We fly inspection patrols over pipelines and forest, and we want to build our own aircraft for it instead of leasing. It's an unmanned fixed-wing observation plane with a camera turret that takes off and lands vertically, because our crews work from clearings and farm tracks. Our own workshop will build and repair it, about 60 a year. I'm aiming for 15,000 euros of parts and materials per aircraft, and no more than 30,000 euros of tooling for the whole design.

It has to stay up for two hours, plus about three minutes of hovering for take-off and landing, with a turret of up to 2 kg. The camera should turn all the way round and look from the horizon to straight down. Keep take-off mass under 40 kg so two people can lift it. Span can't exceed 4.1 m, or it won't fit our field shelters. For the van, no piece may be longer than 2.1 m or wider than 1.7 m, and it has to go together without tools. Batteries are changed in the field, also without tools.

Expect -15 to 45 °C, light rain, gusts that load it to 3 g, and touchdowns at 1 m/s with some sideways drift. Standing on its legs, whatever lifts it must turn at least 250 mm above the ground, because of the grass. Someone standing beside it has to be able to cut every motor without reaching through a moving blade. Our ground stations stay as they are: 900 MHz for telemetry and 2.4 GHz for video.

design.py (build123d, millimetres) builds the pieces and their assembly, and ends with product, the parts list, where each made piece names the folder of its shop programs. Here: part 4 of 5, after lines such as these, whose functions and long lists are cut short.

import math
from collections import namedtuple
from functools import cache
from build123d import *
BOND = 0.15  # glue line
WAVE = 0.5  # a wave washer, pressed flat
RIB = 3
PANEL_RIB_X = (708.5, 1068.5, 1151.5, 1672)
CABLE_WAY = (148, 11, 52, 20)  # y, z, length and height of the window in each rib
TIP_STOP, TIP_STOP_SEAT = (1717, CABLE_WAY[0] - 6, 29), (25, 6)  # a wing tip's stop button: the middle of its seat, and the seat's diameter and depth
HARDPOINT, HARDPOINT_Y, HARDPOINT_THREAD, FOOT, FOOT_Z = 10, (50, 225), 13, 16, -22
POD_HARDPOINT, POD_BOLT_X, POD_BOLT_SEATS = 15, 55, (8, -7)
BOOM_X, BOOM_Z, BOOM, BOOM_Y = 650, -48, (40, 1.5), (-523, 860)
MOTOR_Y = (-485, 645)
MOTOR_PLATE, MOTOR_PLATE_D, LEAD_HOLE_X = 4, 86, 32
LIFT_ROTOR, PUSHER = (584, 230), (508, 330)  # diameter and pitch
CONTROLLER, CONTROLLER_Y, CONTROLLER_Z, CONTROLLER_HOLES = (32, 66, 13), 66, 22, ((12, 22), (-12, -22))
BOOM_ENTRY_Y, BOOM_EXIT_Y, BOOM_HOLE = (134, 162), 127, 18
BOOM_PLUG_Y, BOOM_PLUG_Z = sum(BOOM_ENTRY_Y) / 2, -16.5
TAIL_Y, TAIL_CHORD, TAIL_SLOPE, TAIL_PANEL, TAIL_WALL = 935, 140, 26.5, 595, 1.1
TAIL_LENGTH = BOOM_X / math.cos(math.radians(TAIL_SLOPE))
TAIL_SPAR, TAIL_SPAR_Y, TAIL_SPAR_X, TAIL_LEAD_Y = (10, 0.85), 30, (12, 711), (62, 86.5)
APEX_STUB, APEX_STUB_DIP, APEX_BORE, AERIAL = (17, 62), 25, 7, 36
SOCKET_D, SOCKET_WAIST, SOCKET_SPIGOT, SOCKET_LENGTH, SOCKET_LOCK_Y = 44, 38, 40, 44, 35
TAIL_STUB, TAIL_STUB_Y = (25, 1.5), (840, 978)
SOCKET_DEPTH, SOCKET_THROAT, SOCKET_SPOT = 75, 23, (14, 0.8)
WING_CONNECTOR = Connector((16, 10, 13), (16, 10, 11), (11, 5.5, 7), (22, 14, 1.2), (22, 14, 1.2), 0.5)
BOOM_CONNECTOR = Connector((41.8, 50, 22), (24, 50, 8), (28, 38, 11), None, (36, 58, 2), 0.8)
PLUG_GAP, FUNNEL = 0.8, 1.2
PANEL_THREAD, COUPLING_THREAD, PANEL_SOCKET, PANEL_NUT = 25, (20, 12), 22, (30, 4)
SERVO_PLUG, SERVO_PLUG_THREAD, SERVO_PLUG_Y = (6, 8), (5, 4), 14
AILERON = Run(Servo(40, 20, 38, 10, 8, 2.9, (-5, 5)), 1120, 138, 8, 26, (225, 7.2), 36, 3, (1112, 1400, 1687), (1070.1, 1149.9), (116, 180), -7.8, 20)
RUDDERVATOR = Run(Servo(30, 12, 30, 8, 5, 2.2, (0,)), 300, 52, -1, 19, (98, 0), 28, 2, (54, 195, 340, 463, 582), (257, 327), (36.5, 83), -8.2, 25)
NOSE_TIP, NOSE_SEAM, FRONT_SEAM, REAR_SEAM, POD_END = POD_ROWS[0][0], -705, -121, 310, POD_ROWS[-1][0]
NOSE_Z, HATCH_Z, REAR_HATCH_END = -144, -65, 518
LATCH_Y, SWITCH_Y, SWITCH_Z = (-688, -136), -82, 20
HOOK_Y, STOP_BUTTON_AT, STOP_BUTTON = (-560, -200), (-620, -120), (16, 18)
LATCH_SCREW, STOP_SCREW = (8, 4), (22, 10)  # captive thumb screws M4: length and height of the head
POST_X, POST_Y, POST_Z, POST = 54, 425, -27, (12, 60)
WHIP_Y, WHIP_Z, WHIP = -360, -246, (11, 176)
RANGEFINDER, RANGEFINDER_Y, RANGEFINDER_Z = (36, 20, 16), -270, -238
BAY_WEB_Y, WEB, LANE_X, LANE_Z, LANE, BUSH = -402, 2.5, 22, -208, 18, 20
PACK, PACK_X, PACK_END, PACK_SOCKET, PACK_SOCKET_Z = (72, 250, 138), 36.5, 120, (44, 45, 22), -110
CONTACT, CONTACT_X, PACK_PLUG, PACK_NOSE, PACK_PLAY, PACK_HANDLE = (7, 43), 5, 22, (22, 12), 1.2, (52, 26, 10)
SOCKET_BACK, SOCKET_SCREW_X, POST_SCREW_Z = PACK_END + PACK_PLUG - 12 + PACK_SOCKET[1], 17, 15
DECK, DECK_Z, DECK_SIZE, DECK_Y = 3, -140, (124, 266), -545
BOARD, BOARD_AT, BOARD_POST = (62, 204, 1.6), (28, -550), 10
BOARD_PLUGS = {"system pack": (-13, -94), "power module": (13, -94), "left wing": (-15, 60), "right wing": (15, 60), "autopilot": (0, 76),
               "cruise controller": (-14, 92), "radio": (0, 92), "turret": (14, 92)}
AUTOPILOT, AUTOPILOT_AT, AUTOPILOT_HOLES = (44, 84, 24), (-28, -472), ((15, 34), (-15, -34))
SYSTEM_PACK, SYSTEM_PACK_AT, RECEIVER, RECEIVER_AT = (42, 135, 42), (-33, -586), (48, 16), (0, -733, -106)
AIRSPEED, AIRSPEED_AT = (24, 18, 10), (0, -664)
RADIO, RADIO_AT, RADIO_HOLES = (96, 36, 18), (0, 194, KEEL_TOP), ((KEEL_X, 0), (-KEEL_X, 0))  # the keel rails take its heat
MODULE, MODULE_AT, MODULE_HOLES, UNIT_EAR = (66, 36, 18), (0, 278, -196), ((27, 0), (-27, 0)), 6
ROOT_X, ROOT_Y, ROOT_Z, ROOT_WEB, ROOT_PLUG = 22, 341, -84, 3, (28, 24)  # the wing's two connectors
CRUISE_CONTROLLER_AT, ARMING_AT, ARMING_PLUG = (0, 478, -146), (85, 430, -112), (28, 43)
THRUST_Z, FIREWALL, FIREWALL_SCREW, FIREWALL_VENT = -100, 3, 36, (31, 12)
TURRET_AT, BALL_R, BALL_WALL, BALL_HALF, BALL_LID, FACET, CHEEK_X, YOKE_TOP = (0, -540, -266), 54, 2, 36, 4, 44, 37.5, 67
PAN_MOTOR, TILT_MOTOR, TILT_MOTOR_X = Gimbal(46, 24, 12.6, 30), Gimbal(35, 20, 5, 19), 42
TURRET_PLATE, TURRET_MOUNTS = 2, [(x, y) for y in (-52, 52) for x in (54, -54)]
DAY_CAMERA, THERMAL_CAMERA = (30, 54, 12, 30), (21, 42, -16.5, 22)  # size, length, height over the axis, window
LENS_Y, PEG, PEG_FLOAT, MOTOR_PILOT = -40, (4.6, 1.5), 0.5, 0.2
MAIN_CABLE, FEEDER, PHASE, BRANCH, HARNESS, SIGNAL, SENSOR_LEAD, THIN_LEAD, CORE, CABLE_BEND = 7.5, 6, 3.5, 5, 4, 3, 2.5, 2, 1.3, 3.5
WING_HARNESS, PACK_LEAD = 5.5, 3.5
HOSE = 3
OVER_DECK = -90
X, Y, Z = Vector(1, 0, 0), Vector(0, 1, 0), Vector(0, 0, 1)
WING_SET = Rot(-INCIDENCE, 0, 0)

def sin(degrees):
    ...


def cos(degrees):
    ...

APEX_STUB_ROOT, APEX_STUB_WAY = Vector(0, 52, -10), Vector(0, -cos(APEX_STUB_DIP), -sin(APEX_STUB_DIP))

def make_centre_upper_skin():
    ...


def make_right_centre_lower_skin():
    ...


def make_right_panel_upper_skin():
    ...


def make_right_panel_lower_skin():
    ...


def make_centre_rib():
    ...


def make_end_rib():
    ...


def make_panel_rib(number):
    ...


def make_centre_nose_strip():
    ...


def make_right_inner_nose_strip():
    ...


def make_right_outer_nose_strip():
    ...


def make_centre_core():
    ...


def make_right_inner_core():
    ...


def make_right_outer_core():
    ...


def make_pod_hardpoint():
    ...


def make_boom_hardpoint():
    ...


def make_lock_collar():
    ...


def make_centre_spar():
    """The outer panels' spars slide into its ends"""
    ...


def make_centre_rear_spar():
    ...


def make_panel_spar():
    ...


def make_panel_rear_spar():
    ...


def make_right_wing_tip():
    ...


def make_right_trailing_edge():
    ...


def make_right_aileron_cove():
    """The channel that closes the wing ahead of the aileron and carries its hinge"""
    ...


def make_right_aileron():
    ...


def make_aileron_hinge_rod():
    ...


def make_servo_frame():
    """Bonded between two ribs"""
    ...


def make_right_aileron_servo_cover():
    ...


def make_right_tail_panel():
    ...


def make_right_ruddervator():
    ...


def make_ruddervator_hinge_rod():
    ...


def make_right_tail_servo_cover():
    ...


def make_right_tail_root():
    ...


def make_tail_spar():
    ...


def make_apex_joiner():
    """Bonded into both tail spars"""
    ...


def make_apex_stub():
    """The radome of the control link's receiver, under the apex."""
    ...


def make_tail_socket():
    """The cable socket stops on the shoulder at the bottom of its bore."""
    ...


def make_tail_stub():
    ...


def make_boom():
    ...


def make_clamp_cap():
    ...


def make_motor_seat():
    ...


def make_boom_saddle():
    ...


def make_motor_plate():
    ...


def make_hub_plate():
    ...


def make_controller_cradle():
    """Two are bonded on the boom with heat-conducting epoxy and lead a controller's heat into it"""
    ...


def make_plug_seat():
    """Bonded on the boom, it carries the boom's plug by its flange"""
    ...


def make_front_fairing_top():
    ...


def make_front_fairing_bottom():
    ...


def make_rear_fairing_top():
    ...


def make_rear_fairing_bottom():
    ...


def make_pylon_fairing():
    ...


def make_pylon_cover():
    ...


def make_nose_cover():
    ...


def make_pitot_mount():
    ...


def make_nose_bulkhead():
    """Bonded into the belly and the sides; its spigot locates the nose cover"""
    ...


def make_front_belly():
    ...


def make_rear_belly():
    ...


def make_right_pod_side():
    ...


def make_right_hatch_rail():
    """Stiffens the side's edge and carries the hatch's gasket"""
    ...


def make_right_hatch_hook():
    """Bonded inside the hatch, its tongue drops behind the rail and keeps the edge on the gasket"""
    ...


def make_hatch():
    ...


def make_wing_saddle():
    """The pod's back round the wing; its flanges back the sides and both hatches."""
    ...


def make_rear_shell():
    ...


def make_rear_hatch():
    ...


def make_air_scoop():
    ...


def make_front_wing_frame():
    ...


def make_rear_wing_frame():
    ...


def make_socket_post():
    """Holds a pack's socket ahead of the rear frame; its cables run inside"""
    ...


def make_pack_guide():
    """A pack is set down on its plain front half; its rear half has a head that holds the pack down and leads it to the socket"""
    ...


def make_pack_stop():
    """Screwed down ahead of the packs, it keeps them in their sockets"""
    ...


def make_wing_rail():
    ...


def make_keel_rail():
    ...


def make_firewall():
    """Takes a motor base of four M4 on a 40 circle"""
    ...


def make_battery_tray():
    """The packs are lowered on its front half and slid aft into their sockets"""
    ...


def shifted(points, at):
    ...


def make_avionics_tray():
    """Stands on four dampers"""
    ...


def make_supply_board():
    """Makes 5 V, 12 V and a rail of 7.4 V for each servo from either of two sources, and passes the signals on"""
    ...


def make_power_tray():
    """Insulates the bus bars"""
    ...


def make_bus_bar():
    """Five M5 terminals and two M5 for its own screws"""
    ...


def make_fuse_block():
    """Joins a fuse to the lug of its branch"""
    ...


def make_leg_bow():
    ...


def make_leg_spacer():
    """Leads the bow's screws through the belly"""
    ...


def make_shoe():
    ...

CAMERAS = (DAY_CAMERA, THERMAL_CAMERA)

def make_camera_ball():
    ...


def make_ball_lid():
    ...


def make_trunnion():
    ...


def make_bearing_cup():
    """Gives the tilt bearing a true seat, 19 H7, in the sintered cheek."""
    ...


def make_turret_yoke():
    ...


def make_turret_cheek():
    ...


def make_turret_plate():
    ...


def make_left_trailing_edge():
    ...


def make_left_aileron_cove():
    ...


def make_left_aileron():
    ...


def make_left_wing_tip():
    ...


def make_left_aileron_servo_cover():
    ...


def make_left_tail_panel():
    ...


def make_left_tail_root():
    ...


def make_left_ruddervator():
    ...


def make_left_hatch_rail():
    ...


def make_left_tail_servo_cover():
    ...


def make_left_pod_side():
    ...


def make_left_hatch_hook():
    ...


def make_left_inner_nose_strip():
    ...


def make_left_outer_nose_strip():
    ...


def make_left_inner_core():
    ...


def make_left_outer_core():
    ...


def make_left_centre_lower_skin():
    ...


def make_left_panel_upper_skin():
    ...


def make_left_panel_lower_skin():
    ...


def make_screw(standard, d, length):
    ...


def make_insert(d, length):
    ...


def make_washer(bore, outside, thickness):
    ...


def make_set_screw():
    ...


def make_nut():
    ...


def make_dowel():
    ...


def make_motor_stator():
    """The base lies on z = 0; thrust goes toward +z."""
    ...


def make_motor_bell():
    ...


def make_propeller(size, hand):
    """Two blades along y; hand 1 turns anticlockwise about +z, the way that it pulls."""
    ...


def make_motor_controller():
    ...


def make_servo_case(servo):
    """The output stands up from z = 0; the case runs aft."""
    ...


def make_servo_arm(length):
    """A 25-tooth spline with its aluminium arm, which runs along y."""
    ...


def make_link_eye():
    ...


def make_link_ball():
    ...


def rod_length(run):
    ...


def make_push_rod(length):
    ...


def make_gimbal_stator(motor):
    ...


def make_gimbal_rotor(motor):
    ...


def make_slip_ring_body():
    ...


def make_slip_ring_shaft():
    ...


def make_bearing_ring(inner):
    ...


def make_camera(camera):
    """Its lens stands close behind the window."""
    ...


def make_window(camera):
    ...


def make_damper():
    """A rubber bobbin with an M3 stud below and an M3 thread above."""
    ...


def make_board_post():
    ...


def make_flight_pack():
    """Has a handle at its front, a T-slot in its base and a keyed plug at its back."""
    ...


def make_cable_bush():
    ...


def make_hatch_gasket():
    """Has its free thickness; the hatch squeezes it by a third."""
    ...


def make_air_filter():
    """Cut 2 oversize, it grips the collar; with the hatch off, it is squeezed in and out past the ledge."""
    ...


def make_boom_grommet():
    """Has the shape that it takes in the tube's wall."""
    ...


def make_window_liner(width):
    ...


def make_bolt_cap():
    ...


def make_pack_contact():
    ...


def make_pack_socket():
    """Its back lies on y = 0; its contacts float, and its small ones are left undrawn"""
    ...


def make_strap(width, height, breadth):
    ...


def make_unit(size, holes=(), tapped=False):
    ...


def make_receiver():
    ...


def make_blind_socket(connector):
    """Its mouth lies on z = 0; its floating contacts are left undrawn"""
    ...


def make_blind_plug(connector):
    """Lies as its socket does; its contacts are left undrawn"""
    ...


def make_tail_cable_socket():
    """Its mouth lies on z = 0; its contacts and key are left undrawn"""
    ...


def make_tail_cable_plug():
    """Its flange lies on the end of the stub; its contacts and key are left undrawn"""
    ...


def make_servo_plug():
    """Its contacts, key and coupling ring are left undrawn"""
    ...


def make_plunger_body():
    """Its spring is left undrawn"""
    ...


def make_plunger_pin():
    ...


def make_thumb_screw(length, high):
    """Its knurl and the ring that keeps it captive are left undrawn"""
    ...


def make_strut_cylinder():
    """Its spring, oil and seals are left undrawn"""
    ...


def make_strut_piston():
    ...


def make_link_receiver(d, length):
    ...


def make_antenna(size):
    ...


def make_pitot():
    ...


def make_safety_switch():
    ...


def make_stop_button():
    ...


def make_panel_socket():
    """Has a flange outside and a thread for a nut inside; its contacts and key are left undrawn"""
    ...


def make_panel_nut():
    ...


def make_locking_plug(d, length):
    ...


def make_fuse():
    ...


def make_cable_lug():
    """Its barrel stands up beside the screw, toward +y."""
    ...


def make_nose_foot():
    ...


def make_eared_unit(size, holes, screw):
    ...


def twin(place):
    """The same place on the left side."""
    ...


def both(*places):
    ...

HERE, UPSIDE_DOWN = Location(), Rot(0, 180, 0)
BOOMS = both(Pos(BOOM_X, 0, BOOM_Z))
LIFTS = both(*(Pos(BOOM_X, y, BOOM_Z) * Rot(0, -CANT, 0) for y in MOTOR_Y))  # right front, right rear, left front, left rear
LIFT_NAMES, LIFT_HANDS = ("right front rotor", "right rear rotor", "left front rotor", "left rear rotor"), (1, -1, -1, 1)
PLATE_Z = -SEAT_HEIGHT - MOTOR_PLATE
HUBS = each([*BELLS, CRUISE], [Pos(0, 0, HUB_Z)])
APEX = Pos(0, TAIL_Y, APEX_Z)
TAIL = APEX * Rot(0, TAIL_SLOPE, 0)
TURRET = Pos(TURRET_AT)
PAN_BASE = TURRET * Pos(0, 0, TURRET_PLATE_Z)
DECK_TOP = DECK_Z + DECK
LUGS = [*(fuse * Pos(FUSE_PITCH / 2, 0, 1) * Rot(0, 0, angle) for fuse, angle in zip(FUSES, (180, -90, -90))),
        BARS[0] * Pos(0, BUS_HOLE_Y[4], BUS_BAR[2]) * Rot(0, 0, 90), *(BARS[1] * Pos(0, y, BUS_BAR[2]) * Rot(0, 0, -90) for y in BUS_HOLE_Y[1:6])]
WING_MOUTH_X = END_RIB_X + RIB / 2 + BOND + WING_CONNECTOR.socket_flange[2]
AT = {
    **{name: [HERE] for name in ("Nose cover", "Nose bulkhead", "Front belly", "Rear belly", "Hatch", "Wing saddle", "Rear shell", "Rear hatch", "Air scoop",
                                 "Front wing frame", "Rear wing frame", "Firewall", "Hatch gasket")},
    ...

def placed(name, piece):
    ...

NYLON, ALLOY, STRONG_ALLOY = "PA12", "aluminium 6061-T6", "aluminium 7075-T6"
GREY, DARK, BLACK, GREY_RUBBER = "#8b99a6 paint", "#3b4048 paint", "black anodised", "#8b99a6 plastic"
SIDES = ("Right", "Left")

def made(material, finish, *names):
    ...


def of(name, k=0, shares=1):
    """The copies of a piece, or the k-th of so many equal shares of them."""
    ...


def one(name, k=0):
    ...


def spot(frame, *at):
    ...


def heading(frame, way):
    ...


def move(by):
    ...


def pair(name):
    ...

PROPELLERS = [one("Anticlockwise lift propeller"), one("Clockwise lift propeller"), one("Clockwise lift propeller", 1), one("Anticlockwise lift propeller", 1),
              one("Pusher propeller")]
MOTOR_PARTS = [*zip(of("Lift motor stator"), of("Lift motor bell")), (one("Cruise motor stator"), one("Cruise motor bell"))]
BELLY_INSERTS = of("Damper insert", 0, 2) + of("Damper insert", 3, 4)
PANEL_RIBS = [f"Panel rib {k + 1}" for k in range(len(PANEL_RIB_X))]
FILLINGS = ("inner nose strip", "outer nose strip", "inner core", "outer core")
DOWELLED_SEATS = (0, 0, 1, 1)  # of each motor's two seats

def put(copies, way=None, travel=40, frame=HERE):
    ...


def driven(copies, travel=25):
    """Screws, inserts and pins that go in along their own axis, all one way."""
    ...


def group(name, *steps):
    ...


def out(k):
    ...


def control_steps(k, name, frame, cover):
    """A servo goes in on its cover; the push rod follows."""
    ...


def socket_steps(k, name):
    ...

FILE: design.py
def pod_steps():
    return [
        put("Rear belly"), driven("Power module insert"),
        group("cage", put("Rear wing frame"), put(["Wing rail", "Keel rail"], -Y), driven(of("Rail screw, thread lock", 0, 2)),
              put("Front wing frame", -Y), driven(of("Rail screw, thread lock", 1, 2)), driven("Cable bush")),
        put("@cage", Z, 60), group("tray", put("Battery tray"), put("Pack guide", Z)), put("@tray", -Y, 360), driven("Battery tray screw"),
        {"put": of("Radio"), "path": [move((0, 0, 20)), move((0, -300, 0)), move((0, 0, 220))]}, driven("Radio screw"),
        *(step for k, side in enumerate(SIDES) for step in socket_steps(k, f"{side.lower()} pack socket")), driven("Socket post screw"),
        put("Power module", Z, 220), driven("Power module screw"),
        group("front of the pod", put("Front belly"), driven(BELLY_INSERTS), driven("Pack stop insert"), driven(of("Antenna insert")[2:]),
              put("Rangefinder", Z, 60),
              group("nose", put("Nose cover"), driven("Nose insert"), put("Pitot mount", -Y), put("Pitot tube", -Y, 50),
                    group("bulkhead", put("Nose bulkhead"), driven([one("Latch insert")]), driven(of("Damper insert", 2, 4)), put("Satellite receiver", Z)),
                    put("@bulkhead", Y, 70), driven("Nose screw")), put("@nose", Z, 60),
              driven("Damper")),
        put("@front of the pod", -Y, 320),
        group("saddle", put("Wing saddle"), driven([one("Latch insert", 1)]), put("Safety switch", Z)), put("@saddle", Z, 70),
        *(step for k, side in enumerate(SIDES) for step in (group(f"{side.lower()} side", put(pair("pod side")[k]), put(pair("hatch rail")[k], -out(k))),
                                                            put(f"@{side.lower()} side", out(k), 70))), driven([one("Stop button")]),
        group("rear of the pod", put("Rear shell"), driven("Rear hatch insert"), driven("Power tray insert"), driven("Controller insert"),
              driven("Firewall insert"),
              group("bus", put("Power tray"), put(["Bus bar", "Fuse block"], Z), driven("Bus bar screw"), put(["Cruise fuse", "Boom fuse"], Z), put("Cable lug", Z),
                    driven("Terminal washer"), driven("Terminal spring washer"), driven("Terminal screw"), driven("Fuse screw")),
              {"put": ["@bus"], "path": [move((0, 0, 8)), move((0, -160, 0))]}, driven("Power tray screw"), put(one("Motor controller", 4), Z, 130), driven(of("Controller screw", 4, 5)),
              put("Arming socket", X), put(one("Panel nut"), -X, 20), put("Root socket", -Y, 60), put(of("Panel nut")[1:], Y, 25),
              group("cruise drive", put("Firewall"), put(list(MOTOR_PARTS[4]), Y), driven(of("Motor screw, thread lock", 4, 5))), put("@cruise drive", Y),
              driven("Firewall screw, thread lock")),
        put("@rear of the pod", Y), put("Leg spacer", -Z),
        group("main legs", put("Leg bow"), *(put(one("Shoe", k), -Z, 40, AT["Shoe"][k]) for k in (0, 1))), put("@main legs", -Z),
        driven("Leg screw, thread lock", 45),
        put(["Nose leg", "Nose leg piston"], -Z, 70), put("Nose foot", -Z, 60), driven("Video antenna")]


def poured(copies):
    return {"put": copies, "in_place": "poured"}


def centre_wing_steps():
    ribs = [[one("Pod hardpoint", k), *of("Centre rib", k, 2), one("Lock collar", k), *of("Boom hardpoint", k, 2), one("End rib", k)] for k in (0, 1)]
    return [group("centre wing", put("Centre spar"), put(ribs[0], X, 700), put(ribs[1], -X, 700), put("Centre rear spar", X, 1450), driven("Hardpoint dowel"),
                  *(put([one("Pod window liner", k), *of("Boom window liner", k, 2)], -out(k), 18) for k in (0, 1)),
                  *(put(one("Wing socket", k), out(k)) for k in (0, 1)), put("Boom socket", -Z), put(pair("centre lower skin"), -Z, 40, WING_SET),
                  *(put(strip, Z, 40, WING_SET) for strip in of("Centre nose strip")), put("Centre upper skin", Z, 50, WING_SET), poured(of("Centre core")),
                  put("Pylon fairing", -Z)),
            {"put": ["@centre wing"], "path": [move((0, 35, 6)), move((0, 0, 70))]}, driven("Front wing bolt, thread lock", 60),
            driven("Rear wing bolt, thread lock", 60), *(driven([cap]) for cap in of("Bolt cap")),
            {"put": of("Root plug"), "path": [move((0, -13, 0)), move((0, 0, 35)), move((0, 35, 0)), move((0, 0, 70))]}]


def boom_steps(k):
    side, steps = SIDES[k].lower(), []
    for n, end in ((2 * k, "Front"), (2 * k + 1, "Rear")):
        lift, seats = LIFTS[n], of("Motor seat", n, 4)
        steps += [group(f"{LIFT_NAMES[n]} mount", put(seats[DOWELLED_SEATS[n]]), put(one("Seat dowel", n), -Z, 15, lift), put(one("Motor plate", n), -Z, 40, lift),
                        put(seats[1 - DOWELLED_SEATS[n]], Z, 40, lift),
                        driven(of("Seat screw, thread lock", n, 4)), put(list(MOTOR_PARTS[n]), -Z, 40, lift), driven(of("Motor screw, thread lock", n, 5))),
                  put(f"@{LIFT_NAMES[n]} mount", -Z, 40, lift), put(of("Clamp cap", n, 6), Z, 40, lift), driven(of("Cap screw, thread lock", n, 4)),
                  put(of("Controller cradle", n, 4), Z, 40, lift), put(one("Motor controller", n), Z, 40, lift), driven(of("Controller screw", n, 5)),
                  put(one(f"{end} fairing top", k), Z, 50, lift), put(one(f"{end} fairing bottom", k), -Z, 70, lift), driven(of("Fairing screw", n, 4), 40)]
    return [group(f"{side} boom", put(one("Boom", k)), put(of("Boom grommet", k, 2), Z, 15), put(one("Plug seat", k), Z), put(one("Boom plug", k), Z),
                  group(f"{side} tail socket", put(one("Tail socket", k)), put(one("Tail cable socket", k), Y, 85)), put(f"@{side} tail socket", Y, 60),
                  put(of("Boom saddle", k, 2), Z), put(one("Saddle dowel", k), Z, 15), *steps),
            put(f"@{side} boom", -Z, 80), put(of("Clamp cap", 4 + k, 6), -Z), driven(of("Saddle screw, thread lock", k, 2), 55),
            put(one("Pylon cover", k), -Z, 50), driven(of("Pylon screw", k, 2), 40)]


def panel_steps(k):
    side, own = SIDES[k].lower(), lambda name: pair(name)[k]
    return [group(f"{side} panel", put(one("Panel spar", k)), put([one(rib, k) for rib in PANEL_RIBS[:-1]], out(k), 820),
                  put(one("Panel rear spar", k), out(k), 900), put(one(PANEL_RIBS[-1], k), out(k)),
                  put(one("Wing plug", k), -out(k)), put(own("panel lower skin"), -Z, 40, WING_SET),
                  put([own("trailing edge"), own("aileron cove")], Z, 40, WING_SET),
                  *(put(own(strip), Z, 40, WING_SET) for strip in FILLINGS[:2]), put(own("panel upper skin"), Z, 50, WING_SET),
                  poured([own(name) for name in FILLINGS[2:]]), put(one("Servo frame", k), -Z, 30, WING_SET), driven(of("Aileron cover insert", k, 2)),
                  put(own("wing tip"), out(k)), driven([one("Stop button", k + 1)]), put(own("aileron"), Y, 40, WING_SET), driven([one("Aileron horn insert", k)], 10),
                  put(one("Aileron hinge rod", k), -out(k), 1010),
                  *control_steps(k, "Aileron", WING_SET, own("aileron servo cover"))),
            put(f"@{side} panel", out(k), 280), driven([one("Lock plunger", k), one("Lock pin", k)])]


def tail_steps():
    halves = []
    for k, frame in enumerate(both(TAIL)):
        side, own = SIDES[k].lower(), lambda name: pair(name)[k]
        halves.append(group(f"{side} tail", put(own("tail panel")), driven(of("Ruddervator cover insert", k, 2)), put(one("Tail spar", k), out(k), 600, frame),
                            put(own("ruddervator"), Y, 30, frame), driven([one("Ruddervator horn insert", k)], 10), put(own("tail root"), out(k), 140, frame),
                            put(one("Ruddervator hinge rod", k), out(k), 720, frame), driven([one("Hinge insert", k)]),
                            driven([one("Hinge set screw, thread lock", k)]),
                            put(one("Tail stub", k), -Y, 100), put(one("Tail cable plug", k), -Y),
                            *control_steps(k, "Ruddervator", TAIL, own("tail servo cover"))))
    return [group("tail", halves[0], put("@right tail"), put("Apex joiner", -X, 80, TAIL), halves[1], put("@left tail", -X, 80, twin(TAIL)),
                  group("apex", put("Apex stub"), put("Link receiver", -APEX_STUB_WAY, 80)), put("@apex", -Z)),
            put("@tail", Y, 100), *(driven([one("Lock plunger", k), one("Lock pin", k)]) for k in (2, 3))]


def turret_steps():
    return [group("turret", put("Turret plate"), put(["Pan motor stator", "Pan motor rotor"], -Z), driven(of("Pan motor screw", 0, 2)), put("Turret yoke", -Z),
                  driven(of("Pan motor screw", 1, 2), 10), put(["Slip ring body", "Slip ring shaft"], Z),
                  group("ball", put("Camera ball"), put(["Day window", "Thermal window"], -Y), put(["Tilt motor stator", "Tilt motor rotor"], X),
                        driven(of("Tilt motor screw", 1, 2), 70),
                        group("cameras", put("Ball lid"), put("Trunnion", -X), put(["Day camera", "Thermal camera"], X), driven("Camera screw", 35)),
                        {"put": ["@cameras"], "path": [move((-2, 0, 0)), move((0, 11, 0)), move((-60, 0, 0))]}, driven("Lid screw"),
                        put(["Tilt bearing inner ring", "Tilt bearing outer ring"], -X)),
                  put("@ball", -X, 120), driven(of("Tilt motor screw", 0, 2)), group("cheek", put("Turret cheek"), put("Bearing cup", X)), put("@cheek", -X),
                  driven("Cheek screw")),
            put("@turret", Z, 280), driven("Turret screw, thread lock")]


def closing_steps():
    steps = [group("avionics", put("Avionics tray"), put(["Board post", "Autopilot", "Airspeed sensor", "System pack"], Z),
                   driven("Board post screw"), driven("Autopilot screw"),
                   put("Supply board", Z), driven("Board screw"), {"put": of("System pack strap"), "in_place": "wound"}),
             {"put": ["@avionics"], "path": [move((0, 0, 10)), move((0, 70, 0)), move((0, 0, 160))]}, driven("Damper screw")]
    steps += [{"put": [copy], "path": [move((0, BAY_WEB_Y + 3 + PACK[1] - PACK_END, 0)), move((0, 0, 90)), move((0, -10, 0)), move((0, 0, 140))]}
              for copy in of("Flight pack")]
    steps += [{"put": of("Pack stop"), "path": [move((0, -40, 0)), move((0, 0, 230))]},
              {"put": of("Pack stop screw"), "path": [move((0, 0, 30)), move((0, -40, 0)), move((0, 0, 200))]}, put("Hatch gasket", Z, 90),
              group("hatch", put("Hatch"), *(put(pair("hatch hook")[k], -out(k)) for k in (0, 1))), put("@hatch", Z, 90),
              *(driven([screw]) for screw in of("Latch screw")),
              group("rear hatch", put("Rear hatch"), driven(of("Antenna insert")[:2]), put("Air scoop", Z), put("Air filter", -Z),
                    driven("Telemetry antenna")), put("@rear hatch", Z, 60), driven("Rear hatch screw", 40)]
    for k, hub in enumerate(HUBS):
        steps += [put(PROPELLERS[k], -Z, 30, hub), put(one("Hub plate", k), -Z, 20, hub), driven(of("Hub screw, thread lock", k, 5))]
    return steps + [put("Arming plug", X)]


def order():
    return [*pod_steps(), *centre_wing_steps(), *boom_steps(0), *boom_steps(1), *panel_steps(0), *panel_steps(1), *tail_steps(), *turret_steps(),
            *closing_steps()]


def spin(turns):
    return {name: hand * turns * 360 for name, hand in zip(LIFT_NAMES, LIFT_HANDS)}


def steer(roll, right, left):
    return {"right aileron": roll, "left aileron": -roll, "right ruddervator": right, "left ruddervator": left}


def lead(d, colour, *corners, frame=HERE, bodies=("airframe", "airframe")):
    """A cable along straight runs, bent round each corner; its last point lies on the second body."""
    points, radius = [Vector(corner) for corner in corners], CABLE_BEND * d
    ways = [(b - a).normalized() for a, b in zip(points, points[1:])]
    through = [(points[0], ways[0])]
    for corner, before, after in zip(points[1:], ways, ways[1:]):
        half = before.get_angle(after) / 2
        back, inward = radius * sin(half) / cos(half), (after - before).normalized() * radius * (1 / cos(half) - 1)
        through += [(corner - before * back, before), (corner + inward, before + after), (corner + after * back, after)]
    through = [[bodies[0], spot(frame, *at), heading(frame, way)] for at, way in through]
    return {"d": d, "finish": f"{colour} rubber", "through": [*through, [bodies[1], spot(frame, *points[-1]), heading(frame, ways[-1])]]}


def cores(side_by_side, *corners, **where):
    """A flat lead, core by core: minus, plus and signal."""
    return [lead(CORE, colour, *(Vector(corner) + side_by_side * CORE * k for corner in corners), **where)
            for k, colour in ((-1, "black"), (0, "red"), (1, "white"))]


def barrel(k, z):
    """Two points on the wire of the k-th lug: in its barrel, and at height z over it."""
    x, y, top = (LUGS[k] * Pos(0, 10.5, 12)).position
    return (x, y, top), (x, y, z)


def board_plug(name, z):
    (x, y), = shifted([BOARD_PLUGS[name]], BOARD_AT)
    return (x, y, DECK_TOP + BOARD_POST + BOARD[2]), (x, y, z)


def root_poles(side, y):
    """Plus, minus and signals on a wing connector; both sides have the same parts, so the poles are not mirrored."""
    return [Vector(side * ROOT_X + x, y, ROOT_Z + z) for x, z in ((-6, -4), (6, -4), (0, 6))]


def wing_cables(side):
    """From a root plug through the rear frame, up between the spars and out through the wing to a boom's socket."""
    found = []
    for (d, colour, y), at in zip(((FEEDER, "red", 139), (FEEDER, "black", 148), (WING_HARNESS, "grey", 130)), root_poles(side, ROOT_Y - 3 - ROOT_PLUG[1])):
        z = at.Z + 16
        found.append(lead(d, colour, at, at - Y * 10, (at.X, 266, z), (at.X, y, z), (at.X, y, 0), (side * (BOOM_X - BOOM_CONNECTOR.socket[0] / 2), y, 0)))
    return found


def into_lane(plug, over, x, z):
    """From the board, down behind the avionics tray to a place in a lane under the packs."""
    return *board_plug(plug, over), (x, BAY_WEB_Y - 5, over), (x, BAY_WEB_Y - 5, z)


def power_cables():
    back, z, (ax, ay, az) = SOCKET_BACK, PACK_SOCKET_Z, ARMING_AT
    plus, minus = ([side * PACK_X + x for side in (1, -1)] for x in (CONTACT_X, -CONTACT_X))  # the packs are alike, so plus is to the right in both sockets
    arming, top = ax - 18, CRUISE_CONTROLLER_AT[2] + CONTROLLER[2]
    found = [lead(FEEDER, "red", (plus[0], back, z), (plus[0], 296, z), (arming, 345, az - 4), (arming, ay - 11.8, az - 4)),
             lead(FEEDER, "red", (plus[1], back, z), (plus[1], 258, z), (plus[1], 296, -101), (arming, 296, -101), (arming, 335, az + 4), (arming, ay - 11.8, az + 4)),
             lead(MAIN_CABLE, "red", *barrel(3, az + 6), (0, ay, az + 6), (ax - PANEL_SOCKET, ay, az + 6)),
             lead(FEEDER, "black", *barrel(4, -116), (minus[1], 290, -116), (minus[1], 258, z), (minus[1], back, z)),
             lead(FEEDER, "black", *barrel(5, z + 2), (minus[0], 285, z), (minus[0], back, z))]
    for side, lugs in ((1, (1, 7)), (-1, (2, 8))):
        for k, colour, at in zip(lugs, ("red", "black"), root_poles(side, ROOT_Y + PANEL_SOCKET)):
            found.append(lead(FEEDER, colour, *barrel(k, at.Z), *[at + Y * 11] * (side < 0), at))
        x, y, over = side * PACK_X, MODULE_AT[1] - 4, MODULE_AT[2] + MODULE[2]
        found += [lead(PACK_LEAD, "grey", (x, back, z - 4.8), (x, y, z - 4.8), (side * 18, y, over + 12), (side * 18, y, over)), *wing_cables(side)]
    found += [lead(BRANCH, colour, *barrel(k, top + 17), (x, 462, top + 17), (x, 462, top - 1)) for k, colour, x in ((0, "red", -4), (6, "black", 4))]
    rear = CRUISE_CONTROLLER_AT[1] + CONTROLLER[1] / 2
    base, vent = POD_END + FIREWALL, FIREWALL_VENT[0]
    for d, colour, x, to_x, to_z in [*((PHASE, "black", x, x, -vent) for x in (-3.6, 0, 3.6)), (THIN_LEAD, "grey", -12, -vent * sin(45), -vent * cos(45))]:
        found.append(lead(d, colour, (x, rear, top - 4), (x, rear + 5, top - 4), (to_x, base - 7, THRUST_Z + to_z), (to_x, base, THRUST_Z + to_z)))
    return found


def boom_cables(k):
    frame, found, over = BOOMS[k], [], CONTROLLER_Z + CONTROLLER[2] / 2
    plug = BOOM_PLUG_Z - BOOM_Z - PLUG_GAP - BOOM_CONNECTOR.plug[2]
    for motor, entry, lift in zip(MOTOR_Y, BOOM_ENTRY_Y, LIFTS[2 * k:]):
        rise = motor + BOOM_EXIT_Y + 2.5
        for d, colour, x in ((BRANCH, "red", -4), (SIGNAL, "grey", 0), (BRANCH, "black", 4)):
            found.append(lead(d, colour, (x, entry, plug), (x, entry, -7.5), (x, rise, -7.5), (x, rise, over), (x, motor + CONTROLLER_Y + CONTROLLER[1] / 2, over),
                              frame=frame))
        for d, colour, side, shift in [*((PHASE, "black", 1, shift) for shift in (-3.8, 0, 3.8)), (THIN_LEAD, "grey", -1, 0)]:
            x, y, down = 8 * side - 4 + shift, 14 + shift, LEAD_HOLE_X * side
            found.append(lead(d, colour, (x, CONTROLLER_Y - CONTROLLER[1] / 2, over), (x, y, over), (down + side, y, over), (down, shift, -12),
                              (down, shift, PLATE_Z), frame=lift))
    socket = BOOM_Y[1] + SOCKET_LENGTH - SOCKET_DEPTH
    to_tail = [Vector(0, y, z) for y, z in ((entry - 5, plug), (entry - 5, -13), (socket - 45, -13), (socket - 20, -5), (socket, -5))]
    link = [lead(THIN_LEAD, "black", *(at + X * 3.4 for at in to_tail), frame=frame)] if k == 0 else []
    return found + cores(X, *to_tail, frame=frame) + link


def surface_cables(k):
    """Each servo's lead has a loop of slack, so that the servo comes out on its cover and is unplugged outside."""
    side, y, z = 1 - 2 * k, CABLE_WAY[0], CABLE_WAY[1] - 1
    tail, stub, way = both(TAIL)[k], TAIL_STUB_Y[0] + 10 - TAIL_Y, TAIL_LEAD_Y[0] - 1.2
    (ax, ay, az), (rx, ry, rz) = ((run.x + SERVO_PLUG[1], run.y + SERVO_PLUG_Y, run.z) for run in (AILERON, RUDDERVATOR))
    over, rib = az + AILERON.servo.thickness / 2 + 2.5, PANEL_RIB_X[1] + RIB / 2
    centre = [(BOOM_X + BOOM_CONNECTOR.socket[0] / 2, y, z), (WING_MOUTH_X - WING_CONNECTOR.socket[2], y, z)]
    outer = [(WING_MOUTH_X + PLUG_GAP + WING_CONNECTOR.plug[2], y, z), (rib, y, z), (rib + 9, ay, over), (ax + 12, ay, over), (ax + 12, ay, az), (ax, ay, az)]
    rear = [(TAIL_LENGTH - 2, stub, 0), (TAIL_LENGTH - 2, way, 0), (410, way, 0), (410, 39, 0), (396, 39, 0), (396, way, 0), (rx + 10, way, 0), (rx + 4, ry, rz), (rx, ry, rz)]
    # The stop loop's pair passes over the servo to the button in the wing tip
    beside_y, level = TIP_STOP[1], z + 3
    to_joint = [(x, beside_y, level) for x, _, _ in centre]
    to_tip = [(x, beside_y, high) for x, high in ((outer[0][0], level), (rib, level), (rib + 9, over + 1), (ax + 2, over + 1), (ax + 14, level),
                                                  (TIP_STOP[0] - STOP_BUTTON[0] / 2, level))]
    stop = [lead(THIN_LEAD, "red", *((side * u, v, w) for u, v, w in run), frame=WING_SET) for run in (to_joint, to_tip)]
    return stop + [core for beside, frame, run in ((Y, WING_SET, centre), (Y, WING_SET, outer), (Z, tail, rear))
            for core in cores(beside, *((side * u, v, w) for u, v, w in run), frame=frame)]


def avionics_cables():
    radio_y, radio_top, rise = RADIO_AT[1] + RADIO[1] / 2, RADIO_AT[2] + RADIO[2], 232
    radio_z, module_y, module_z = radio_top - 6, MODULE_AT[1] - MODULE[1] / 2, MODULE_AT[2] + MODULE[2] - 4
    (pilot_x, pilot_y), pilot_z, pilot_top = AUTOPILOT_AT, DECK_TOP + AUTOPILOT[2] / 2, DECK_TOP + AUTOPILOT[2]
    sensor_z, slip_ring = DECK_TOP + AIRSPEED[2] / 2, (PAN_BASE * Pos(0, 0, TURRET_PLATE + 6)).position
    high, level, low, inner, outer = LANE_Z + 3.5, LANE_Z - 1.5, LANE_Z - 5.5, LANE_X - 4.8, LANE_X + 5  # places in a lane
    aerial, (stop_y, stop_z) = RECEIVER_AT[2] + RECEIVER[1] / 2, STOP_BUTTON_AT
    found = []
    for name, s in (("right wing", 1), ("left wing", -1)):
        socket = root_poles(s, ROOT_Y + PANEL_SOCKET)[2]
        found += [lead(WING_HARNESS, "grey", *into_lane(name, OVER_DECK + 7, s * LANE_X, high), (s * LANE_X, 60, high), (s * 6, 160, high), (s * 6, 222, high),
                       (s * 6, 290, -136), (s * 54, 335, -130), (s * 54, 394, -130), (s * 54, 394, socket.Z), socket + Y * 11, socket),
                  lead(SIGNAL, "black", (s * POST_X, POST_Y, POST_Z - 6), (s * POST_X, POST_Y, -58), (s * POST_X, 282, -58), (s * POST_X, 282, -155),
                       (s * 28, RADIO_AT[1], -155), (s * 28, RADIO_AT[1], radio_top))]
    found += [lead(HARNESS, "grey", *into_lane("radio", -104, outer, level), (outer, rise, level), (outer, rise, radio_z), (outer, radio_y, radio_z)),
              lead(SIGNAL, "grey", *into_lane("cruise controller", -104, -outer, level), (-outer, rise, level), (-outer, rise, -152), (-13, 256, -152), (-13, 312, -152),
                   (-12, 332, -139), (-12, CRUISE_CONTROLLER_AT[1] - CONTROLLER[1] / 2, -139)),
              lead(HARNESS, "red", *into_lane("power module", OVER_DECK, inner, level), (inner, 215, level), (inner, 243, module_z), (inner, module_y, module_z)),
              lead(SENSOR_LEAD, "red", (-70, stop_y + STOP_BUTTON[0] / 2 + 1, stop_z), (-70, -450, stop_z), (-70, -450, -170), (-inner, BAY_WEB_Y - 13, -170),
                   (-inner, BAY_WEB_Y - 13, level), (-inner, 215, level), (-inner, 243, module_z), (-inner, module_y, module_z)),
              lead(HARNESS, "grey", *board_plug("autopilot", -98), (pilot_x, pilot_y, -98), (pilot_x, pilot_y, pilot_top)),
              lead(HARNESS, "red", *board_plug("system pack", -108), (SYSTEM_PACK_AT[0] + SYSTEM_PACK[0] / 2, -635, -108)),
              *cores(Y, *board_plug("turret", -106), (69, -470, -106), (69, -470, -153), (0, slip_ring.Y, -153), slip_ring),
              lead(SIGNAL, "grey", (0, RECEIVER_AT[1] + RECEIVER[0] / 2, aerial), (-7, -660, aerial), (-7, -530, aerial), (-12, -505, aerial), (-12, -505, pilot_top)),
              lead(SENSOR_LEAD, "grey", (-8, AIRSPEED_AT[1] + AIRSPEED[1] / 2, sensor_z), (-8, pilot_y - AUTOPILOT[1] / 2, sensor_z)),
              *(lead(HOSE, "white", (x, NOSE_TIP + 18, NOSE_Z), (x, -780, NOSE_Z), (x, -700, sensor_z), (x, AIRSPEED_AT[1] - AIRSPEED[1] / 2, sensor_z))
                for x in (-1.7, 1.7)),
              lead(SENSOR_LEAD, "blue", slip_ring - X * 3.5, (-3.5, slip_ring.Y, -157), (LANE_X, BAY_WEB_Y - 13, -157), (LANE_X, BAY_WEB_Y - 13, low),
                   (LANE_X, rise, low), (LANE_X, rise, radio_z), (LANE_X, radio_y, radio_z)),
              lead(SENSOR_LEAD, "grey", (-inner, pilot_y + AUTOPILOT[1] / 2, pilot_z), (-inner, BAY_WEB_Y - 5, pilot_z), (-inner, BAY_WEB_Y - 5, high),
                   (-inner, RANGEFINDER_Y - 25, high), (-8, RANGEFINDER_Y, high), (-8, RANGEFINDER_Y, RANGEFINDER_Z + RANGEFINDER[2])),
              lead(SENSOR_LEAD, "grey", (0, SWITCH_Y, SWITCH_Z - 17), (0, SWITCH_Y, -30), (-79, SWITCH_Y, -30), (-79, SWITCH_Y, pilot_z), (-79, pilot_y, pilot_z),
                   (pilot_x - AUTOPILOT[0] / 2, pilot_y, pilot_z)),
              lead(SIGNAL, "black", (0, WHIP_Y, WHIP_Z + 6), (0, WHIP_Y, low - 3), (-LANE_X, WHIP_Y + 16, low), (-LANE_X, rise, low), (-LANE_X, rise, radio_z),
                   (-LANE_X, radio_y, radio_z))]
    near, far = TAIL_LEAD_Y[0] + 1.6, TAIL_LEAD_Y[1]
    apex = [(TAIL.inverse() * APEX * Pos(APEX_STUB_ROOT + APEX_STUB_WAY * run)).position for run in (0, APEX_STUB[1] - 5 - AERIAL)]
    return found + [lead(THIN_LEAD, "black", (TAIL_LENGTH + 2, TAIL_STUB_Y[0] + 10 - TAIL_Y, 0), (TAIL_LENGTH + 2, near, 0), (570, near, 0), (480, far, 0),
                         (120, far, 0), (40, near, 0), (14, near, -1), (2.5, near - 1, -2), *apex, frame=TAIL)]


def turret_cables():
    top, run, way = YOKE_TOP - 3, YOKE_TOP - 10.2, BALL_R - 4
    yoke, ball, (day, thermal) = "turret yoke", "camera ball", (LENS_Y + camera[1] for camera in CAMERAS)
    return [*cores(Y, (1.5, 0, top), (1.5, 0, run), (way, 0, run), (way, 0, 4), (TILT_MOTOR_X, 0, 4), frame=TURRET, bodies=(yoke, yoke)),
            *cores(Y, (-1.5, 0, top), (-1.5, 0, run), (-way, 0, run), (-way, 0, 0), (-DAY_CAMERA[0] / 2, 0, 0), frame=TURRET, bodies=(yoke, ball)),
            *cores(X, (0, day, 2), (0, day + 8, 2), (0, day + 8, -15), (0, thermal, -15), frame=TURRET, bodies=(ball, ball)),
            *cores(Y, (10, 0, TURRET_PLATE + 2), (10, 0, 15), (33, 0, 15), (33, 0, -3), (PAN_MOTOR.d / 2, 0, -3), frame=PAN_BASE)]


# Supply rails
#   44.4 V, 130 A in hover and 300 A for seconds: both flight packs > their sockets > arming plug > plus bar > a slow fuse for each branch; the minus bar returns it.
#     Each pack has its own fuse, pre-charge and output switch, which closes only while a loop through both sockets and all three stop buttons is whole and the packs'
#     voltages agree: an empty socket is dead, and each stop button, outside all rotor discs, cuts all five motors. The arming plug is worked with one of them in.
#     From the power module the loop crosses the supply board and runs in the wing harnesses to the buttons in the wing tips.
#     100 A fuse > 10 mm2 pair (80 A in hover on empty packs, 150 A for seconds) > root socket and plug > boom socket and plug > a 6 mm2 pair to each lift controller.
#     80 A fuse > 6 mm2 pair > cruise controller.
#     Three phases and an encoder lead run from each controller to its motor. The motors have no brakes: the controllers stop and park them.
#   26 V, 1.5 A on average and 6 A with all servos stalled: the packs' small fused outputs, which stay on > power module > supply board, fused 10 A.
#   22.2 V: the system pack stands by behind a diode and a fuse of its own, and takes over for 2 hours. The autopilot reads both voltages.
#   7.4 V, one converter and input fuse for each servo (4.7 A at an aileron's stall, 2.5 A at a ruddervator's): wing harness > root plug > boom socket,
#     then the wing plug or the tail plug, and the servo's plug.
#   12 V, 2 A, a fuse each: radio; pan motor, and through the slip ring the tilt motor and both cameras. The gimbal motors and servos carry their own drivers and encoders.
#   5 V, 1.2 A: autopilot, which feeds the satellite receiver, airspeed sensor, rangefinder and safety switch (it locks all outputs); behind a fuse, the link receiver.
#   Signals cross the supply board, each on a line of its own: pulses to each servo and motor controller, the link receiver's serial line through the right
#     tail plug and harness, and serial pairs to the radio, the turret and the power module, which reports on the packs.
def cables():
    return [*power_cables(), *boom_cables(0), *boom_cables(1), *surface_cables(0), *surface_cables(1), *avionics_cables(), *turret_cables()]


if __name__ == "__main__":
    assembly = Compound(children=[
        *placed("Nose cover", make_nose_cover()),  # Nose cover
        *placed("Front belly", make_front_belly()),  # Front belly
        *placed("Rear belly", make_rear_belly()),  # Rear belly
        *placed("Wing saddle", make_wing_saddle()),  # Wing saddle
        *placed("Rear shell", make_rear_shell()),  # Rear shell
        *placed("Rear hatch", make_rear_hatch()),  # Rear hatch
        *placed("Right trailing edge", make_right_trailing_edge()),  # Right trailing edge
        *placed("Left trailing edge", make_left_trailing_edge()),  # Left trailing edge
        *placed("Right aileron cove", make_right_aileron_cove()),  # Right aileron cove
        *placed("Left aileron cove", make_left_aileron_cove()),  # Left aileron cove
        *placed("Right aileron", make_right_aileron()),  # Right aileron
        *placed("Left aileron", make_left_aileron()),  # Left aileron
        *placed("Right wing tip", make_right_wing_tip()),  # Right wing tip
        *placed("Left wing tip", make_left_wing_tip()),  # Left wing tip
        *placed("Right aileron servo cover", make_right_aileron_servo_cover()),  # Right aileron servo cover
        *placed("Left aileron servo cover", make_left_aileron_servo_cover()),  # Left aileron servo cover
        *placed("Front fairing top", make_front_fairing_top()),  # Front fairing top
        *placed("Front fairing bottom", make_front_fairing_bottom()),  # Front fairing bottom
        *placed("Rear fairing top", make_rear_fairing_top()),  # Rear fairing top
        *placed("Rear fairing bottom", make_rear_fairing_bottom()),  # Rear fairing bottom
        *placed("Pylon fairing", make_pylon_fairing()),  # Pylon fairing
        *placed("Pylon cover", make_pylon_cover()),  # Pylon cover
        *placed("Right tail panel", make_right_tail_panel()),  # Right tail panel
        *placed("Left tail panel", make_left_tail_panel()),  # Left tail panel
        *placed("Right tail root", make_right_tail_root()),  # Right tail root
        *placed("Left tail root", make_left_tail_root()),  # Left tail root
        *placed("Right ruddervator", make_right_ruddervator()),  # Right ruddervator
        *placed("Left ruddervator", make_left_ruddervator()),  # Left ruddervator
        *placed("Turret yoke", make_turret_yoke()),  # Turret yoke
        *placed("Turret cheek", make_turret_cheek()),  # Turret cheek
        *placed("Camera ball", make_camera_ball()),  # Camera ball
        *placed("Ball lid", make_ball_lid()),  # Ball lid
        *placed("Nose bulkhead", make_nose_bulkhead()),  # Nose bulkhead
        *placed("Right hatch rail", make_right_hatch_rail()),  # Right hatch rail
        *placed("Left hatch rail", make_left_hatch_rail()),  # Left hatch rail
        *placed("Air scoop", make_air_scoop()),  # Air scoop
        *placed("Shoe", make_shoe()),  # Shoe
        *placed("Apex stub", make_apex_stub()),  # Apex stub
        *placed("Right tail servo cover", make_right_tail_servo_cover()),  # Right tail servo cover
        *placed("Left tail servo cover", make_left_tail_servo_cover()),  # Left tail servo cover
        *placed("Servo frame", make_servo_frame()),  # Servo frame
        *placed("Controller cradle", make_controller_cradle()),  # Controller cradle
        *placed("Socket post", make_socket_post()),  # Socket post
        *placed("Pack guide", make_pack_guide()),  # Pack guide
        *placed("Plug seat", make_plug_seat()),  # Plug seat
        *placed("Right hatch hook", make_right_hatch_hook()),  # Right hatch hook
        *placed("Left hatch hook", make_left_hatch_hook()),  # Left hatch hook
        *placed("Centre nose strip", make_centre_nose_strip()),  # Centre nose strip
        *placed("Right inner nose strip", make_right_inner_nose_strip()),  # Right inner nose strip
        *placed("Left inner nose strip", make_left_inner_nose_strip()),  # Left inner nose strip
        *placed("Right outer nose strip", make_right_outer_nose_strip()),  # Right outer nose strip
        *placed("Left outer nose strip", make_left_outer_nose_strip()),  # Left outer nose strip
        *placed("Right pod side", make_right_pod_side()),  # Right pod side
        *placed("Left pod side", make_left_pod_side()),  # Left pod side
        *placed("Hatch", make_hatch()),  # Hatch
        *placed("Centre upper skin", make_centre_upper_skin()),  # Centre upper skin
        *placed("Right centre lower skin", make_right_centre_lower_skin()),  # Right centre lower skin
        *placed("Left centre lower skin", make_left_centre_lower_skin()),  # Left centre lower skin
        *placed("Right panel upper skin", make_right_panel_upper_skin()),  # Right panel upper skin
        *placed("Left panel upper skin", make_left_panel_upper_skin()),  # Left panel upper skin
        *placed("Right panel lower skin", make_right_panel_lower_skin()),  # Right panel lower skin
        *placed("Left panel lower skin", make_left_panel_lower_skin()),  # Left panel lower skin
        *placed("Centre rib", make_centre_rib()),  # Centre rib
        *placed("End rib", make_end_rib()),  # End rib
        *placed("Panel rib 1", make_panel_rib(1)),  # Panel rib 1
        *placed("Panel rib 2", make_panel_rib(2)),  # Panel rib 2
        *placed("Panel rib 3", make_panel_rib(3)),  # Panel rib 3
        *placed("Panel rib 4", make_panel_rib(4)),  # Panel rib 4
        *placed("Battery tray", make_battery_tray()),  # Battery tray
        *placed("Avionics tray", make_avionics_tray()),  # Avionics tray
        *placed("Pack stop", make_pack_stop()),  # Pack stop
        *placed("Front wing frame", make_front_wing_frame()),  # Front wing frame
        *placed("Rear wing frame", make_rear_wing_frame()),  # Rear wing frame
        *placed("Centre spar", make_centre_spar()),  # Centre spar
        *placed("Centre rear spar", make_centre_rear_spar()),  # Centre rear spar
        *placed("Panel spar", make_panel_spar()),  # Panel spar
        *placed("Panel rear spar", make_panel_rear_spar()),  # Panel rear spar
        *placed("Tail spar", make_tail_spar()),  # Tail spar
        *placed("Tail stub", make_tail_stub()),  # Tail stub
        *placed("Clamp cap", make_clamp_cap()),  # Clamp cap
        *placed("Boom", make_boom()),  # Boom
        *placed("Leg bow", make_leg_bow()),  # Leg bow
        *placed("Tail socket", make_tail_socket()),  # Tail socket
        *placed("Wing rail", make_wing_rail()),  # Wing rail
        *placed("Keel rail", make_keel_rail()),  # Keel rail
        *placed("Pod hardpoint", make_pod_hardpoint()),  # Pod hardpoint
        *placed("Boom hardpoint", make_boom_hardpoint()),  # Boom hardpoint
        *placed("Lock collar", make_lock_collar()),  # Lock collar
        *placed("Boom saddle", make_boom_saddle()),  # Boom saddle
        *placed("Motor seat", make_motor_seat()),  # Motor seat
        *placed("Leg spacer", make_leg_spacer()),  # Leg spacer
        *placed("Trunnion", make_trunnion()),  # Trunnion
        *placed("Bearing cup", make_bearing_cup()),  # Bearing cup
        *placed("Turret plate", make_turret_plate()),  # Turret plate
        *placed("Firewall", make_firewall()),  # Firewall
        *placed("Motor plate", make_motor_plate()),  # Motor plate
        *placed("Hub plate", make_hub_plate()),  # Hub plate
        *placed("Pitot mount", make_pitot_mount()),  # Pitot mount
        *placed("Apex joiner", make_apex_joiner()),  # Apex joiner
        *placed("Aileron hinge rod", make_aileron_hinge_rod()),  # Aileron hinge rod
        *placed("Ruddervator hinge rod", make_ruddervator_hinge_rod()),  # Ruddervator hinge rod
        *placed("Power tray", make_power_tray()),  # Power tray
        *placed("Bus bar", make_bus_bar()),  # Bus bar
        *placed("Fuse block", make_fuse_block()),  # Fuse block
        *placed("Supply board", make_supply_board()),  # Supply board
        *placed("Rail screw, thread lock", make_screw("ISO7380", 5, 12)),  # Rail screw, thread lock
        *placed("Battery tray screw", make_screw("ISO10642", 4, 12)),  # Battery tray screw
        *placed("Seat screw, thread lock", make_screw("ISO10642", 4, 12)),  # Seat screw, thread lock
        *placed("Nose screw", make_screw("ISO7380", 3, 10)),  # Nose screw
        *placed("Pack socket screw", make_screw("ISO7380", 3, 8)),  # Pack socket screw
        *placed("Damper screw", make_screw("ISO7380", 3, 8)),  # Damper screw
        *placed("Autopilot screw", make_screw("ISO7380", 3, 8)),  # Autopilot screw
        *placed("Power tray screw", make_screw("ISO7380", 3, 8)),  # Power tray screw
        *placed("Board post screw", make_screw("ISO7380", 3, 6)),  # Board post screw
        *placed("Board screw", make_screw("ISO7380", 3, 6)),  # Board screw
        *placed("Aileron cover screw", make_screw("ISO7380", 3, 6)),  # Aileron cover screw
        *placed("Ruddervator cover screw", make_screw("ISO7380", 3, 6)),  # Ruddervator cover screw
        *placed("Radio screw", make_screw("ISO4762", 4, 20)),  # Radio screw
        *placed("Power module screw", make_screw("ISO4762", 3, 10)),  # Power module screw
        *placed("Controller screw", make_screw("ISO4762", 3, 10)),  # Controller screw
        *placed("Aileron link screw, thread lock", make_screw("ISO4762", 3, 10)),  # Aileron link screw, thread lock
        *placed("Ruddervator link screw, thread lock", make_screw("ISO4762", 3, 10)),  # Ruddervator link screw, thread lock

        *placed("Rear hatch screw", make_screw("ISO4762", 3, 18)),  # Rear hatch screw
        *placed("Hub screw, thread lock", make_screw("ISO4762", 3, 18)),  # Hub screw, thread lock
        *placed("Motor screw, thread lock", make_screw("ISO7380", 4, 10)),  # Motor screw, thread lock
        *placed("Firewall screw, thread lock", make_screw("ISO7380", 4, 10)),  # Firewall screw, thread lock
        *placed("Bus bar screw", make_screw("ISO7380", 5, 10)),  # Bus bar screw
        *placed("Terminal screw", make_screw("ISO7380", 5, 8)),  # Terminal screw
        *placed("Fuse screw", make_screw("ISO7380", 5, 10)),  # Fuse screw
        *placed("Socket post screw", make_screw("ISO7380", 3, 10)),  # Socket post screw
        *placed("Turret screw, thread lock", make_screw("ISO7380", 3, 6)),  # Turret screw, thread lock
        *placed("Leg screw, thread lock", make_screw("ISO7380", 6, 40)),  # Leg screw, thread lock
        *placed("Front wing bolt, thread lock", make_screw("ISO4762", 6, 45)),  # Front wing bolt, thread lock
        *placed("Rear wing bolt, thread lock", make_screw("ISO4762", 6, 30)),  # Rear wing bolt, thread lock
        *placed("Saddle screw, thread lock", make_screw("ISO4762", 4, 45)),  # Saddle screw, thread lock
        *placed("Cap screw, thread lock", make_screw("ISO4762", 4, 20)),  # Cap screw, thread lock
        *placed("Pan motor screw", make_screw("ISO4762", 2.5, 6)),  # Pan motor screw
        *placed("Tilt motor screw", make_screw("ISO4762", 2.5, 6)),  # Tilt motor screw
        *placed("Camera screw", make_screw("ISO4762", 2.5, 6)),  # Camera screw
        *placed("Fairing screw", make_screw("TAPPING", 2.9, 13)),  # Fairing screw
        *placed("Pylon screw", make_screw("TAPPING", 2.9, 13)),  # Pylon screw
        *placed("Cheek screw", make_screw("TAPPING", 2.9, 13)),  # Cheek screw
        *placed("Aileron servo screw", make_screw("TAPPING", 2.9, 9.5)),  # Aileron servo screw
        *placed("Lid screw", make_screw("TAPPING", 2.2, 9.5)),  # Lid screw
        *placed("Ruddervator servo screw", make_screw("TAPPING", 2.2, 9.5)),  # Ruddervator servo screw
        *placed("Nose insert", make_insert(3, 4)),  # Nose insert
        *placed("Latch insert", make_insert(4, 6)),  # Latch insert
        *placed("Rear hatch insert", make_insert(3, 4)),  # Rear hatch insert
        *placed("Power module insert", make_insert(3, 4)),  # Power module insert
        *placed("Damper insert", make_insert(3, 4)),  # Damper insert
        *placed("Power tray insert", make_insert(3, 4)),  # Power tray insert
        *placed("Controller insert", make_insert(3, 4)),  # Controller insert
        *placed("Aileron cover insert", make_insert(3, 4)),  # Aileron cover insert
        *placed("Ruddervator cover insert", make_insert(3, 4)),  # Ruddervator cover insert
        *placed("Hinge insert", make_insert(3, 4)),  # Hinge insert
        *placed("Firewall insert", make_insert(4, 6)),  # Firewall insert
        *placed("Pack stop insert", make_insert(4, 6)),  # Pack stop insert
        *placed("Antenna insert", make_insert(6, 8)),  # Antenna insert
        *placed("Saddle dowel", make_dowel()),  # Saddle dowel
        *placed("Seat dowel", make_dowel()),  # Seat dowel
        *placed("Hardpoint dowel", make_dowel()),  # Hardpoint dowel
        *placed("Aileron push rod", make_push_rod(rod_length(AILERON))),  # Aileron push rod
        *placed("Ruddervator push rod", make_push_rod(rod_length(RUDDERVATOR))),  # Ruddervator push rod
        *placed("Aileron link nut", make_nut()),  # Aileron link nut
        *placed("Ruddervator link nut", make_nut()),  # Ruddervator link nut
        *placed("Socket post insert", make_insert(3, 8)),  # Socket post insert
        *placed("Aileron horn insert", make_insert(3, 8)),  # Aileron horn insert
        *placed("Ruddervator horn insert", make_insert(3, 8)),  # Ruddervator horn insert
        *placed("Terminal spring washer", make_washer(5.3, 10, WAVE)),  # Terminal spring washer
        *placed("Terminal washer", make_washer(5.3, 10, 1)),  # Terminal washer
        *placed("Hinge set screw, thread lock", make_set_screw()),  # Hinge set screw, thread lock
        *placed("Aileron horn screw, thread lock", make_screw("ISO4762", 3, 14)),  # Aileron horn screw, thread lock
        *placed("Ruddervator horn screw, thread lock", make_screw("ISO4762", 3, 14)),  # Ruddervator horn screw, thread lock
        *placed("Tilt bearing inner ring", make_bearing_ring(True)),  # Tilt bearing inner ring
        *placed("Tilt bearing outer ring", make_bearing_ring(False)),  # Tilt bearing outer ring
        *placed("Lift motor stator", make_motor_stator()),  # Lift motor stator
        *placed("Lift motor bell", make_motor_bell()),  # Lift motor bell
        *placed("Cruise motor stator", make_motor_stator()),  # Cruise motor stator
        *placed("Cruise motor bell", make_motor_bell()),  # Cruise motor bell
        *placed("Anticlockwise lift propeller", make_propeller(LIFT_ROTOR, 1)),  # Anticlockwise lift propeller
        *placed("Clockwise lift propeller", make_propeller(LIFT_ROTOR, -1)),  # Clockwise lift propeller
        *placed("Pusher propeller", make_propeller(PUSHER, -1)),  # Pusher propeller
        *placed("Motor controller", make_motor_controller()),  # Motor controller
        *placed("Flight pack", make_flight_pack()),  # Flight pack
        *placed("Pack socket", make_pack_socket()),  # Pack socket
        *placed("Pack contact", make_pack_contact()),  # Pack contact
        *placed("Cable bush", make_cable_bush()),  # Cable bush
        *placed("Hatch gasket", make_hatch_gasket()),  # Hatch gasket
        *placed("Air filter", make_air_filter()),  # Air filter
        *placed("Boom grommet", make_boom_grommet()),  # Boom grommet
        *placed("Pod window liner", make_window_liner(POD_HARDPOINT)),  # Pod window liner
        *placed("Boom window liner", make_window_liner(HARDPOINT)),  # Boom window liner
        *placed("Bolt cap", make_bolt_cap()),  # Bolt cap
        *placed("System pack", make_unit(SYSTEM_PACK)),  # System pack
        *placed("System pack strap", make_strap(SYSTEM_PACK[0], DECK + SYSTEM_PACK[2], 20)),  # System pack strap
        *placed("Autopilot", make_unit(AUTOPILOT, AUTOPILOT_HOLES, True)),  # Autopilot
        *placed("Satellite receiver", make_receiver()),  # Satellite receiver
        *placed("Airspeed sensor", make_unit(AIRSPEED)),  # Airspeed sensor
        *placed("Rangefinder", make_unit(RANGEFINDER)),  # Rangefinder
        *placed("Radio", make_eared_unit(RADIO, RADIO_HOLES, 4)),  # Radio
        *placed("Power module", make_eared_unit(MODULE, MODULE_HOLES, 3)),  # Power module
        *placed("Telemetry antenna", make_antenna(POST)),  # Telemetry antenna
        *placed("Video antenna", make_antenna(WHIP)),  # Video antenna
        *placed("Pitot tube", make_pitot()),  # Pitot tube
        *placed("Safety switch", make_safety_switch()),  # Safety switch
        *placed("Stop button", make_stop_button()),  # Stop button
        *placed("Arming socket", make_panel_socket()),  # Arming socket
        *placed("Arming plug", make_locking_plug(*ARMING_PLUG)),  # Arming plug
        *placed("Root socket", make_panel_socket()),  # Root socket
        *placed("Root plug", make_locking_plug(*ROOT_PLUG)),  # Root plug
        *placed("Panel nut", make_panel_nut()),  # Panel nut
        *placed("Cruise fuse", make_fuse()),  # Cruise fuse
        *placed("Boom fuse", make_fuse()),  # Boom fuse
        *placed("Cable lug", make_cable_lug()),  # Cable lug
        *placed("Boom socket", make_blind_socket(BOOM_CONNECTOR)),  # Boom socket
        *placed("Boom plug", make_blind_plug(BOOM_CONNECTOR)),  # Boom plug
        *placed("Wing socket", make_blind_socket(WING_CONNECTOR)),  # Wing socket
        *placed("Wing plug", make_blind_plug(WING_CONNECTOR)),  # Wing plug
        *placed("Tail cable socket", make_tail_cable_socket()),  # Tail cable socket
        *placed("Tail cable plug", make_tail_cable_plug()),  # Tail cable plug
        *placed("Aileron servo plug", make_servo_plug()),  # Aileron servo plug
        *placed("Ruddervator servo plug", make_servo_plug()),  # Ruddervator servo plug
        *placed("Link receiver", make_link_receiver(APEX_BORE - 2 * BOND, AERIAL)),  # Link receiver
        *placed("Damper", make_damper()),  # Damper
        *placed("Board post", make_board_post()),  # Board post
        *placed("Nose leg", make_strut_cylinder()),  # Nose leg
        *placed("Nose leg piston", make_strut_piston()),  # Nose leg piston
        *placed("Nose foot", make_nose_foot()),  # Nose foot
        *placed("Lock plunger", make_plunger_body()),  # Lock plunger
        *placed("Lock pin", make_plunger_pin()),  # Lock pin
        *placed("Pack stop screw", make_thumb_screw(*STOP_SCREW)),  # Pack stop screw
        *placed("Latch screw", make_thumb_screw(*LATCH_SCREW)),  # Latch screw
        *placed("Centre core", make_centre_core()),  # Centre core
        *placed("Right inner core", make_right_inner_core()),  # Right inner core
        *placed("Left inner core", make_left_inner_core()),  # Left inner core
        *placed("Right outer core", make_right_outer_core()),  # Right outer core
        *placed("Left outer core", make_left_outer_core()),  # Left outer core
        *placed("Pan motor stator", make_gimbal_stator(PAN_MOTOR)),  # Pan motor stator
        *placed("Pan motor rotor", make_gimbal_rotor(PAN_MOTOR)),  # Pan motor rotor
        *placed("Tilt motor stator", make_gimbal_stator(TILT_MOTOR)),  # Tilt motor stator
        *placed("Tilt motor rotor", make_gimbal_rotor(TILT_MOTOR)),  # Tilt motor rotor
        *placed("Slip ring body", make_slip_ring_body()),  # Slip ring body
        *placed("Slip ring shaft", make_slip_ring_shaft()),  # Slip ring shaft
        *placed("Day camera", make_camera(DAY_CAMERA)),  # Day camera
        *placed("Thermal camera", make_camera(THERMAL_CAMERA)),  # Thermal camera
        *placed("Day window", make_window(DAY_CAMERA)),  # Day window
        *placed("Thermal window", make_window(THERMAL_CAMERA)),  # Thermal window
        *placed("Aileron servo", make_servo_case(AILERON.servo)),  # Aileron servo
        *placed("Aileron servo arm", make_servo_arm(AILERON.arm)),  # Aileron servo arm
        *placed("Aileron link eye", make_link_eye()),  # Aileron link eye
        *placed("Aileron link ball", make_link_ball()),  # Aileron link ball
        *placed("Ruddervator servo", make_servo_case(RUDDERVATOR.servo)),  # Ruddervator servo
        *placed("Ruddervator servo arm", make_servo_arm(RUDDERVATOR.arm)),  # Ruddervator servo arm
        *placed("Ruddervator link eye", make_link_eye()),  # Ruddervator link eye
        *placed("Ruddervator link ball", make_link_ball()),  # Ruddervator link ball
    ])

    pieces = {
        **made(NYLON, GREY, "Nose cover", "Front belly", "Rear belly", "Wing saddle", "Rear shell", "Rear hatch", "Right trailing edge", "Left trailing edge",
               "Right aileron cove", "Left aileron cove", "Right aileron", "Left aileron", "Right wing tip", "Left wing tip", "Right aileron servo cover",
               "Left aileron servo cover", "Front fairing top", "Front fairing bottom", "Rear fairing top", "Rear fairing bottom", "Pylon fairing",
               "Pylon cover", "Right tail panel", "Left tail panel", "Right tail root", "Left tail root", "Right ruddervator", "Left ruddervator",
               "Turret yoke", "Turret cheek", "Camera ball", "Ball lid"),
